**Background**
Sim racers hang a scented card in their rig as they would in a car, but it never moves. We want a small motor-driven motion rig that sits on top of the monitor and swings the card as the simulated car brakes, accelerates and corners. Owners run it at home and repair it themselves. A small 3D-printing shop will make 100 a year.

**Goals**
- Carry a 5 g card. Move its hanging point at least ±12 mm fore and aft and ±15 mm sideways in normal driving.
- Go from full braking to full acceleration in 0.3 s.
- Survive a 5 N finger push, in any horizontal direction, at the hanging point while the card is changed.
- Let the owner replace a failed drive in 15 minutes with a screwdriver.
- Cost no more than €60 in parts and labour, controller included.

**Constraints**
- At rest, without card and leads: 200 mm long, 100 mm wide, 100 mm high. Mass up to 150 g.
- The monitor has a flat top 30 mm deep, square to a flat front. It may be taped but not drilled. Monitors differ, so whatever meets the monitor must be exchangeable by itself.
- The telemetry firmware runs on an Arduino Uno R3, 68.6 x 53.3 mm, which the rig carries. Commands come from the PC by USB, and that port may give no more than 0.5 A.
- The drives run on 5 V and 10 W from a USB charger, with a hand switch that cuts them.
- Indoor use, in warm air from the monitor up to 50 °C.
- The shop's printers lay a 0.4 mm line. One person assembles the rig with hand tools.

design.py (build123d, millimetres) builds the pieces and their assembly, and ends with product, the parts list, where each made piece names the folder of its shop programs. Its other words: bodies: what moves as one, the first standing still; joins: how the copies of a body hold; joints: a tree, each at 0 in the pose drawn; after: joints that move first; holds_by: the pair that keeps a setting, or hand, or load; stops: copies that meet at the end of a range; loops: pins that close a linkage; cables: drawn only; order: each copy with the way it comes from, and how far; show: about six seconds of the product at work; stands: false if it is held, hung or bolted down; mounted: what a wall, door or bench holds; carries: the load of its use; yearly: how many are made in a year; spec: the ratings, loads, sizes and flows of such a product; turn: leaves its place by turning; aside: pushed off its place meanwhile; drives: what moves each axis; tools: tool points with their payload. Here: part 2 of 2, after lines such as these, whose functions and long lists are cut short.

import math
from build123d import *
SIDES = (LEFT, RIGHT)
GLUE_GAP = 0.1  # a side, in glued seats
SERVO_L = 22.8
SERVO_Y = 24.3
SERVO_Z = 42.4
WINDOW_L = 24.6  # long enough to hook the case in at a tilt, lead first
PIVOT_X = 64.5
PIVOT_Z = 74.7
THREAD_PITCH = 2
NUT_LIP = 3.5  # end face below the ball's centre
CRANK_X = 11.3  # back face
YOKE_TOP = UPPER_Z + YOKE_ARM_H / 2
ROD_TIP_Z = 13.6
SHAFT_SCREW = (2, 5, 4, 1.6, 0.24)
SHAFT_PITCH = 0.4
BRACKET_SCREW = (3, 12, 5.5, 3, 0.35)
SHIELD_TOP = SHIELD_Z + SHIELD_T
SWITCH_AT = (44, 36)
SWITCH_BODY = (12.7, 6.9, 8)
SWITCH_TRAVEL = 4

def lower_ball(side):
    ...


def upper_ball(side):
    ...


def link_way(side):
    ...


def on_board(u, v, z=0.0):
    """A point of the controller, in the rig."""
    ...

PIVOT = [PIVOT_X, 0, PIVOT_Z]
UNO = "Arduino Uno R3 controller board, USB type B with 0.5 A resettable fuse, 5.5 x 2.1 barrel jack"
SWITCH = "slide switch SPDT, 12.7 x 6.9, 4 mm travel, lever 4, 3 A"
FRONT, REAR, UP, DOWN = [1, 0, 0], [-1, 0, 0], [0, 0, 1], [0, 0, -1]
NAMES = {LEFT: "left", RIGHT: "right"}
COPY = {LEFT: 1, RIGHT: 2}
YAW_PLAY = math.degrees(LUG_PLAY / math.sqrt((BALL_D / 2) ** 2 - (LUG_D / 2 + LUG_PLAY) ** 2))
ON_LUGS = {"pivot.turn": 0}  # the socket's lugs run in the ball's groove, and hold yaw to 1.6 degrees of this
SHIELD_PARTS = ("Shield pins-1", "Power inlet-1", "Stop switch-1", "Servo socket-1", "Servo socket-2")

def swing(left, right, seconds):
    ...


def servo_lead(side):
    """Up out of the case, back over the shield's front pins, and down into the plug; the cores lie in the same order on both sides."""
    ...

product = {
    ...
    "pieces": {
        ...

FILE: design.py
        "Servo plug": {"bought": "crimp plug JST XHP-3, 3-way, 2.5 mm, keyed, 3 A", "material": "pa66", "finish": "white plastic", "grams": 0.4},
        "Ear screw": {"bought": "TAPPING 2x8"},
        "Tray screw": {"bought": "TAPPING 2x8"},
        "Shaft screw": {"bought": "pan head screw M2 x 5, cross recess, with nylon locking patch", "material": "steel", "finish": "zinc steel", "grams": 0.25,
                        "threads": [{"male": True, "d": SHAFT_SCREW[0], "pitch": SHAFT_PITCH, "from": [0, 0, 0], "to": [0, 0, -SHAFT_SCREW[1]]}]},
        "Bracket screw": {"bought": "socket head screw M3 x 12, forms its own thread in plastic", "material": "steel", "finish": "blackened steel", "grams": 1.1,
                          "threads": [{"male": True, "d": BRACKET_SCREW[0], "pitch": -0.5, "from": [0, 0, 0], "to": [0, 0, -BRACKET_SCREW[1]]}]},
        # The controller is one bought unit, drawn as four pieces with its larger parts only
        "Controller board": {"bought": UNO, "material": "FR4", "finish": "#12709a paint", "grams": 11},
        "Controller headers": {"bought": UNO, "material": "pbt", "finish": "black plastic", "grams": 4.5},
        "Controller chips": {"bought": UNO, "material": "epoxy", "finish": "black plastic", "grams": 4.5},
        "Controller cans": {"bought": UNO, "material": "steel", "finish": "nickel", "grams": 5},
        "Servo shield": {"folder": "servo_shield", "material": "FR4", "finish": "#1d6b3c plastic"},
        "Shield pins": {"bought": "pin header set for Arduino Uno R3 shields, 1x10, 1x8, 1x8, 1x6, 2.54 mm, 3 A", "material": "pbt", "finish": "black plastic", "grams": 1.9},
        "Power inlet": {"bought": "USB type C socket, power only, 6 pins, 3 A, GCT USB4125", "material": "steel", "finish": "nickel", "grams": 0.6},
        "Stop switch": {"bought": SWITCH, "material": "zinc steel", "finish": "zinc steel", "grams": 1.54},
        "Stop lever": {"bought": SWITCH, "material": "pom", "finish": "black plastic", "grams": 0.3},
        "Servo socket": {"bought": "shrouded header JST B3B-XH-A, 3-way, 2.5 mm, keyed, 3 A", "material": "pa66", "finish": "white plastic", "grams": 0.4},
    },
    "bodies": {
        "frame": ["Rear bracket-1"],
        **{f"{NAMES[side]} crank": [f"{piece}-{COPY[side]}" for piece in ("Servo output", "Servo horn", "Crank", "Shaft screw")] for side in SIDES},
        **{f"{NAMES[side]} link": [f"Link-{COPY[side]}"] for side in SIDES},
        "yoke": ["Yoke-1", "Pivot ball-1", "Rod-1"],
        "nut": ["Pivot nut-1"],
        "stop lever": ["Stop lever-1"],
    },
    "joins": [
        ["Servo plate-1", "Overhead arm-1", "glue"],  # cyanoacrylate, as the next three
        ["Pivot socket-1", "Overhead arm-1", "glue"],
        ["Pivot ball-1", "Yoke-1", "glue"],
        ["Rod-1", "Yoke-1", "glue"],
        ["Controller board-1", "Board tray-1", "snap"],
        *[[f"Controller {parts}-1", "Controller board-1", "solder"] for parts in ("headers", "chips", "cans")],
        *[[f"Link-{n}", ball, "snap"] for n in (1, 2) for ball in (f"Crank-{n}", "Yoke-1")],
        *[[f"Servo horn-{n}", f"Servo output-{n}", "press"] for n in (1, 2)],
        *[[part, "Servo shield-1", "solder"] for part in SHIELD_PARTS],
        # Shield and plugs hold by their sprung contacts and pull out by hand; the plugs' small locking ramps are left off
        ["Shield pins-1", "Controller headers-1", "press"],
        *[[f"Servo plug-{n}", f"Servo socket-{n}", "press"] for n in (1, 2)],
    ],
    "joints": [
        # A positive angle lifts the crank. The linkage is free at every pair of angles.
        *[{"name": f"{NAMES[side]} servo", "type": "hinge", "on": "frame", "moves": f"{NAMES[side]} crank",
           "at": [CRANK_X, side * SERVO_Y, SERVO_Z], "axis": [side, 0, 0], "range": [-90, 90], "after": ON_LUGS} for side in SIDES],
        # In its own plane (lean) an eye turns all round on its ball
        *[{"name": f"{NAMES[side]} link", "type": "ball", "on": f"{NAMES[side]} crank", "moves": f"{NAMES[side]} link",
           "at": lower_ball(side), "axis": list(link_way(side)), "range": {"tilt": [-25, 25], "lean": [-85, 85], "turn": [-25, 25]}} for side in SIDES],
        # The links set pitch (tilt, 17 degrees braking and 24 pulling away) and roll (lean, 23 each way).
        # Yaw (turn) is only the play of the socket's lugs in the ball's greased groove.
        {"name": "pivot", "type": "ball", "on": "frame", "moves": "yoke", "at": PIVOT, "axis": UP,
         "range": {"tilt": [-25, 25], "lean": [-25, 25], "turn": [-YAW_PLAY, YAW_PLAY]}},
        # The nut's dry thread holds it, drawn up tight on the socket's rim; it can't clamp the ball.
        # Beyond this half turn the nut comes off, and the yoke with it
        {"name": "friction", "type": "screw", "on": "frame", "moves": "nut", "at": PIVOT, "axis": UP,
         "pitch": THREAD_PITCH, "range": [-180, 0], "holds_by": ["Pivot nut-1", "Pivot socket-1"]},
        {"name": "stop", "type": "slide", "on": "frame", "moves": "stop lever", "at": on_board(*SWITCH_AT, SHIELD_TOP + SWITCH_BODY[2]), "axis": [0, 1, 0],
         "range": [0, SWITCH_TRAVEL], "holds_by": ["Stop lever-1", "Stop switch-1"]},
    ],
    "stops": [
        {"joint": "friction", "at": 0, "between": ["Pivot nut-1", "Pivot socket-1"]},
        *[{"joint": "pivot.turn", "at": way * YAW_PLAY, "between": ["Pivot ball-1", "Pivot socket-1"]} for way in (-1, 1)],
    ],
    "loops": [{"type": "ball", "between": [f"{NAMES[side]} link", "yoke"], "at": upper_ball(side), "axis": FRONT} for side in SIDES],
    # At 4.8 V each servo gives a third of its stall torque for good, and turns 60 degrees in 0.12 s.
    "drives": [{"joint": f"{NAMES[side]} servo", "by": [f"Servo case-{COPY[side]}", f"Servo output-{COPY[side]}"], "rated": 0.06, "peak": 0.18, "speed": 500, "brake": False} for side in SIDES],
    # The scented tree is hot-glued to the rod's tip
    "tools": [{"on": "Rod-1", "at": [PIVOT_X, 0, ROD_TIP_Z], "payload_kg": 0.005}],
    # Logic rail: 5 V, 0.05 A, with the commands, from the PC through the type B socket and its 0.5 A resettable fuse.
    # Servo rail: 5 V, 2 A, from a USB charger in the shield's type C socket (3 A; it asks for no more than 5 V), through a 2 A resettable fuse
    # and the stop switch (3 A) to a 470 uF capacitor and both servo sockets. Each servo takes 0.1 to 0.25 A at work, and 0.8 A starting or stalled: 1.6 A in all.
    # The rails share only ground. VIN and 5V end at the shield's pins, so the controller passes no motor current and can't feed the servos.
    # Left servo: socket J2, pulses from D9. Right servo: socket J3, pulses from D10. Each pulse line has 1 kilohm in series.
    # Each servo is reached by its own three-core lead (26 AWG, 2 A), cut to length and crimped in a keyed plug (3 A); no core crosses a joint.
    # H-bridge and potentiometer are inside each servo. There is no brake or fan. The stop switch cuts both drives, and so does pulling the charger's plug.
    # The two USB leads end at their sockets, side by side on the left
    "cables": [core for side in SIDES for core in servo_lead(side)],
    "order": [
        {"put": ["Overhead arm-1"]},
        {"put": ["Servo plate-1"], "from": FRONT, "travel": 10},
        # A servo is hooked in lead first, tilted 22 degrees or more, and swung straight once the lead is behind the plate.
        *[{"put": [f"Servo case-{n}", f"Servo output-{n}"], "path": [[0, 0, (SERVO_L - WINDOW_L) / 2 + GLUE_GAP], [30, 0, 0]]} for n in (1, 2)],
        {"put": [f"Ear screw-{n}" for n in (1, 2, 3, 4)], "from": FRONT, "travel": 15},
        {"put": ["Rear bracket-1"], "from": DOWN, "travel": 40},
        {"put": ["Bracket screw-1", "Bracket screw-2"], "from": DOWN, "travel": 20},
        {"put": ["Board tray-1"], "from": UP, "travel": 10},
        {"put": ["Tray screw-1", "Tray screw-2"], "from": UP, "travel": 15},
        {"put": ["Controller board-1", "Controller headers-1", "Controller chips-1", "Controller cans-1"],
         "turn": {"at": on_board(0, 0), "axis": [0, 1, 0], "angle": 6}, "path": [[-1.2, 0, 0], [0, 0, 15]]},
        {"group": "shield", "steps": [
            {"put": ["Servo shield-1"]},
            {"put": ["Power inlet-1", "Servo socket-1", "Servo socket-2"], "from": UP, "travel": 10},
            {"put": ["Stop switch-1", "Stop lever-1"], "from": UP, "travel": 10},
            {"put": ["Shield pins-1"], "from": DOWN, "travel": 10},
        ]},
        {"put": ["@shield"], "from": UP, "travel": 15},
        {"put": ["Servo plug-1", "Servo plug-2"], "from": UP, "travel": 10},
        # The servos are centred first. The spline and the horn's four arms set a crank in steps of 4.3 degrees, and the controller trims the rest.
        {"put": ["Servo horn-1", "Servo horn-2"], "from": FRONT, "travel": 10},
        {"put": ["Crank-1", "Crank-2"], "from": FRONT, "travel": 10},
        {"put": ["Shaft screw-1", "Shaft screw-2"], "from": FRONT, "travel": 10},
        # The pivot is glued dry, with the yoke held flat and the nut lying on its crossbar. The ball is greased once the glue has set,
        # the socket's lugs go down into the groove, and the nut is screwed up.
        {"group": "pivot", "steps": [
            {"put": ["Yoke-1"]},
            {"put": ["Pivot nut-1"], "from": UP, "travel": 15},
            {"put": ["Pivot ball-1"], "from": UP, "travel": 15},
            {"put": ["Rod-1"], "from": DOWN, "travel": 15},
            {"put": ["Pivot socket-1"], "from": UP, "travel": 15, "aside": {"Pivot nut-1": [0, 0, YOKE_TOP + NUT_LIP - PIVOT_Z]}},
        ]},
        {"put": ["@pivot"], "from": DOWN, "travel": 5},
        # One eye at a time, with the yoke held level: a link is pressed on its crank leaning back, then swung forward on to the yoke's ball.
        *[{"put": [f"Link-{COPY[side]}"], "turn": {"at": lower_ball(side), "axis": list(Vector(*FRONT).cross(link_way(side))), "angle": 31},
           "path": [[6, 0, 0], [0, side * 15, 0]]} for side in SIDES],
    ],
    "show": [
        swing(60, 60, 0.8),  # braking
        swing(-55, -55, 1.2),  # pulling away
        swing(45, -45, 1),  # a bend
        swing(-45, 45, 1.2),  # a bend the other way
        swing(25, -5, 0.5),  # over a kerb
        swing(-10, 20, 0.5),
        swing(0, 0, 0.8),
    ],
    "stands": False,
    "mounted": ["Rear bracket-1"],  # the monitor's edge goes in the square corner behind the leg; the user tapes both its faces there, or adapts the bracket
    "carries": [{"on": ["Rod-1"], "newtons": 0.05}],
    "spec": {
        "grams": 116,
        "volts": 5,
        "watts": 10,  # the charger; both servos starting take 8
        # A servo's stall torque, and a finger on the rod's tip, across and along, while the tree is changed.
        "loads": [
            *[{"joint": f"{NAMES[side]} servo", "newton_metres": 0.18} for side in SIDES],
            *[{"on": "Rod-1", "newtons": 5, "way": way, "at": [PIVOT_X, 0, ROD_TIP_Z]} for way in ([0, 1, 0], FRONT)],
        ],
    },
}
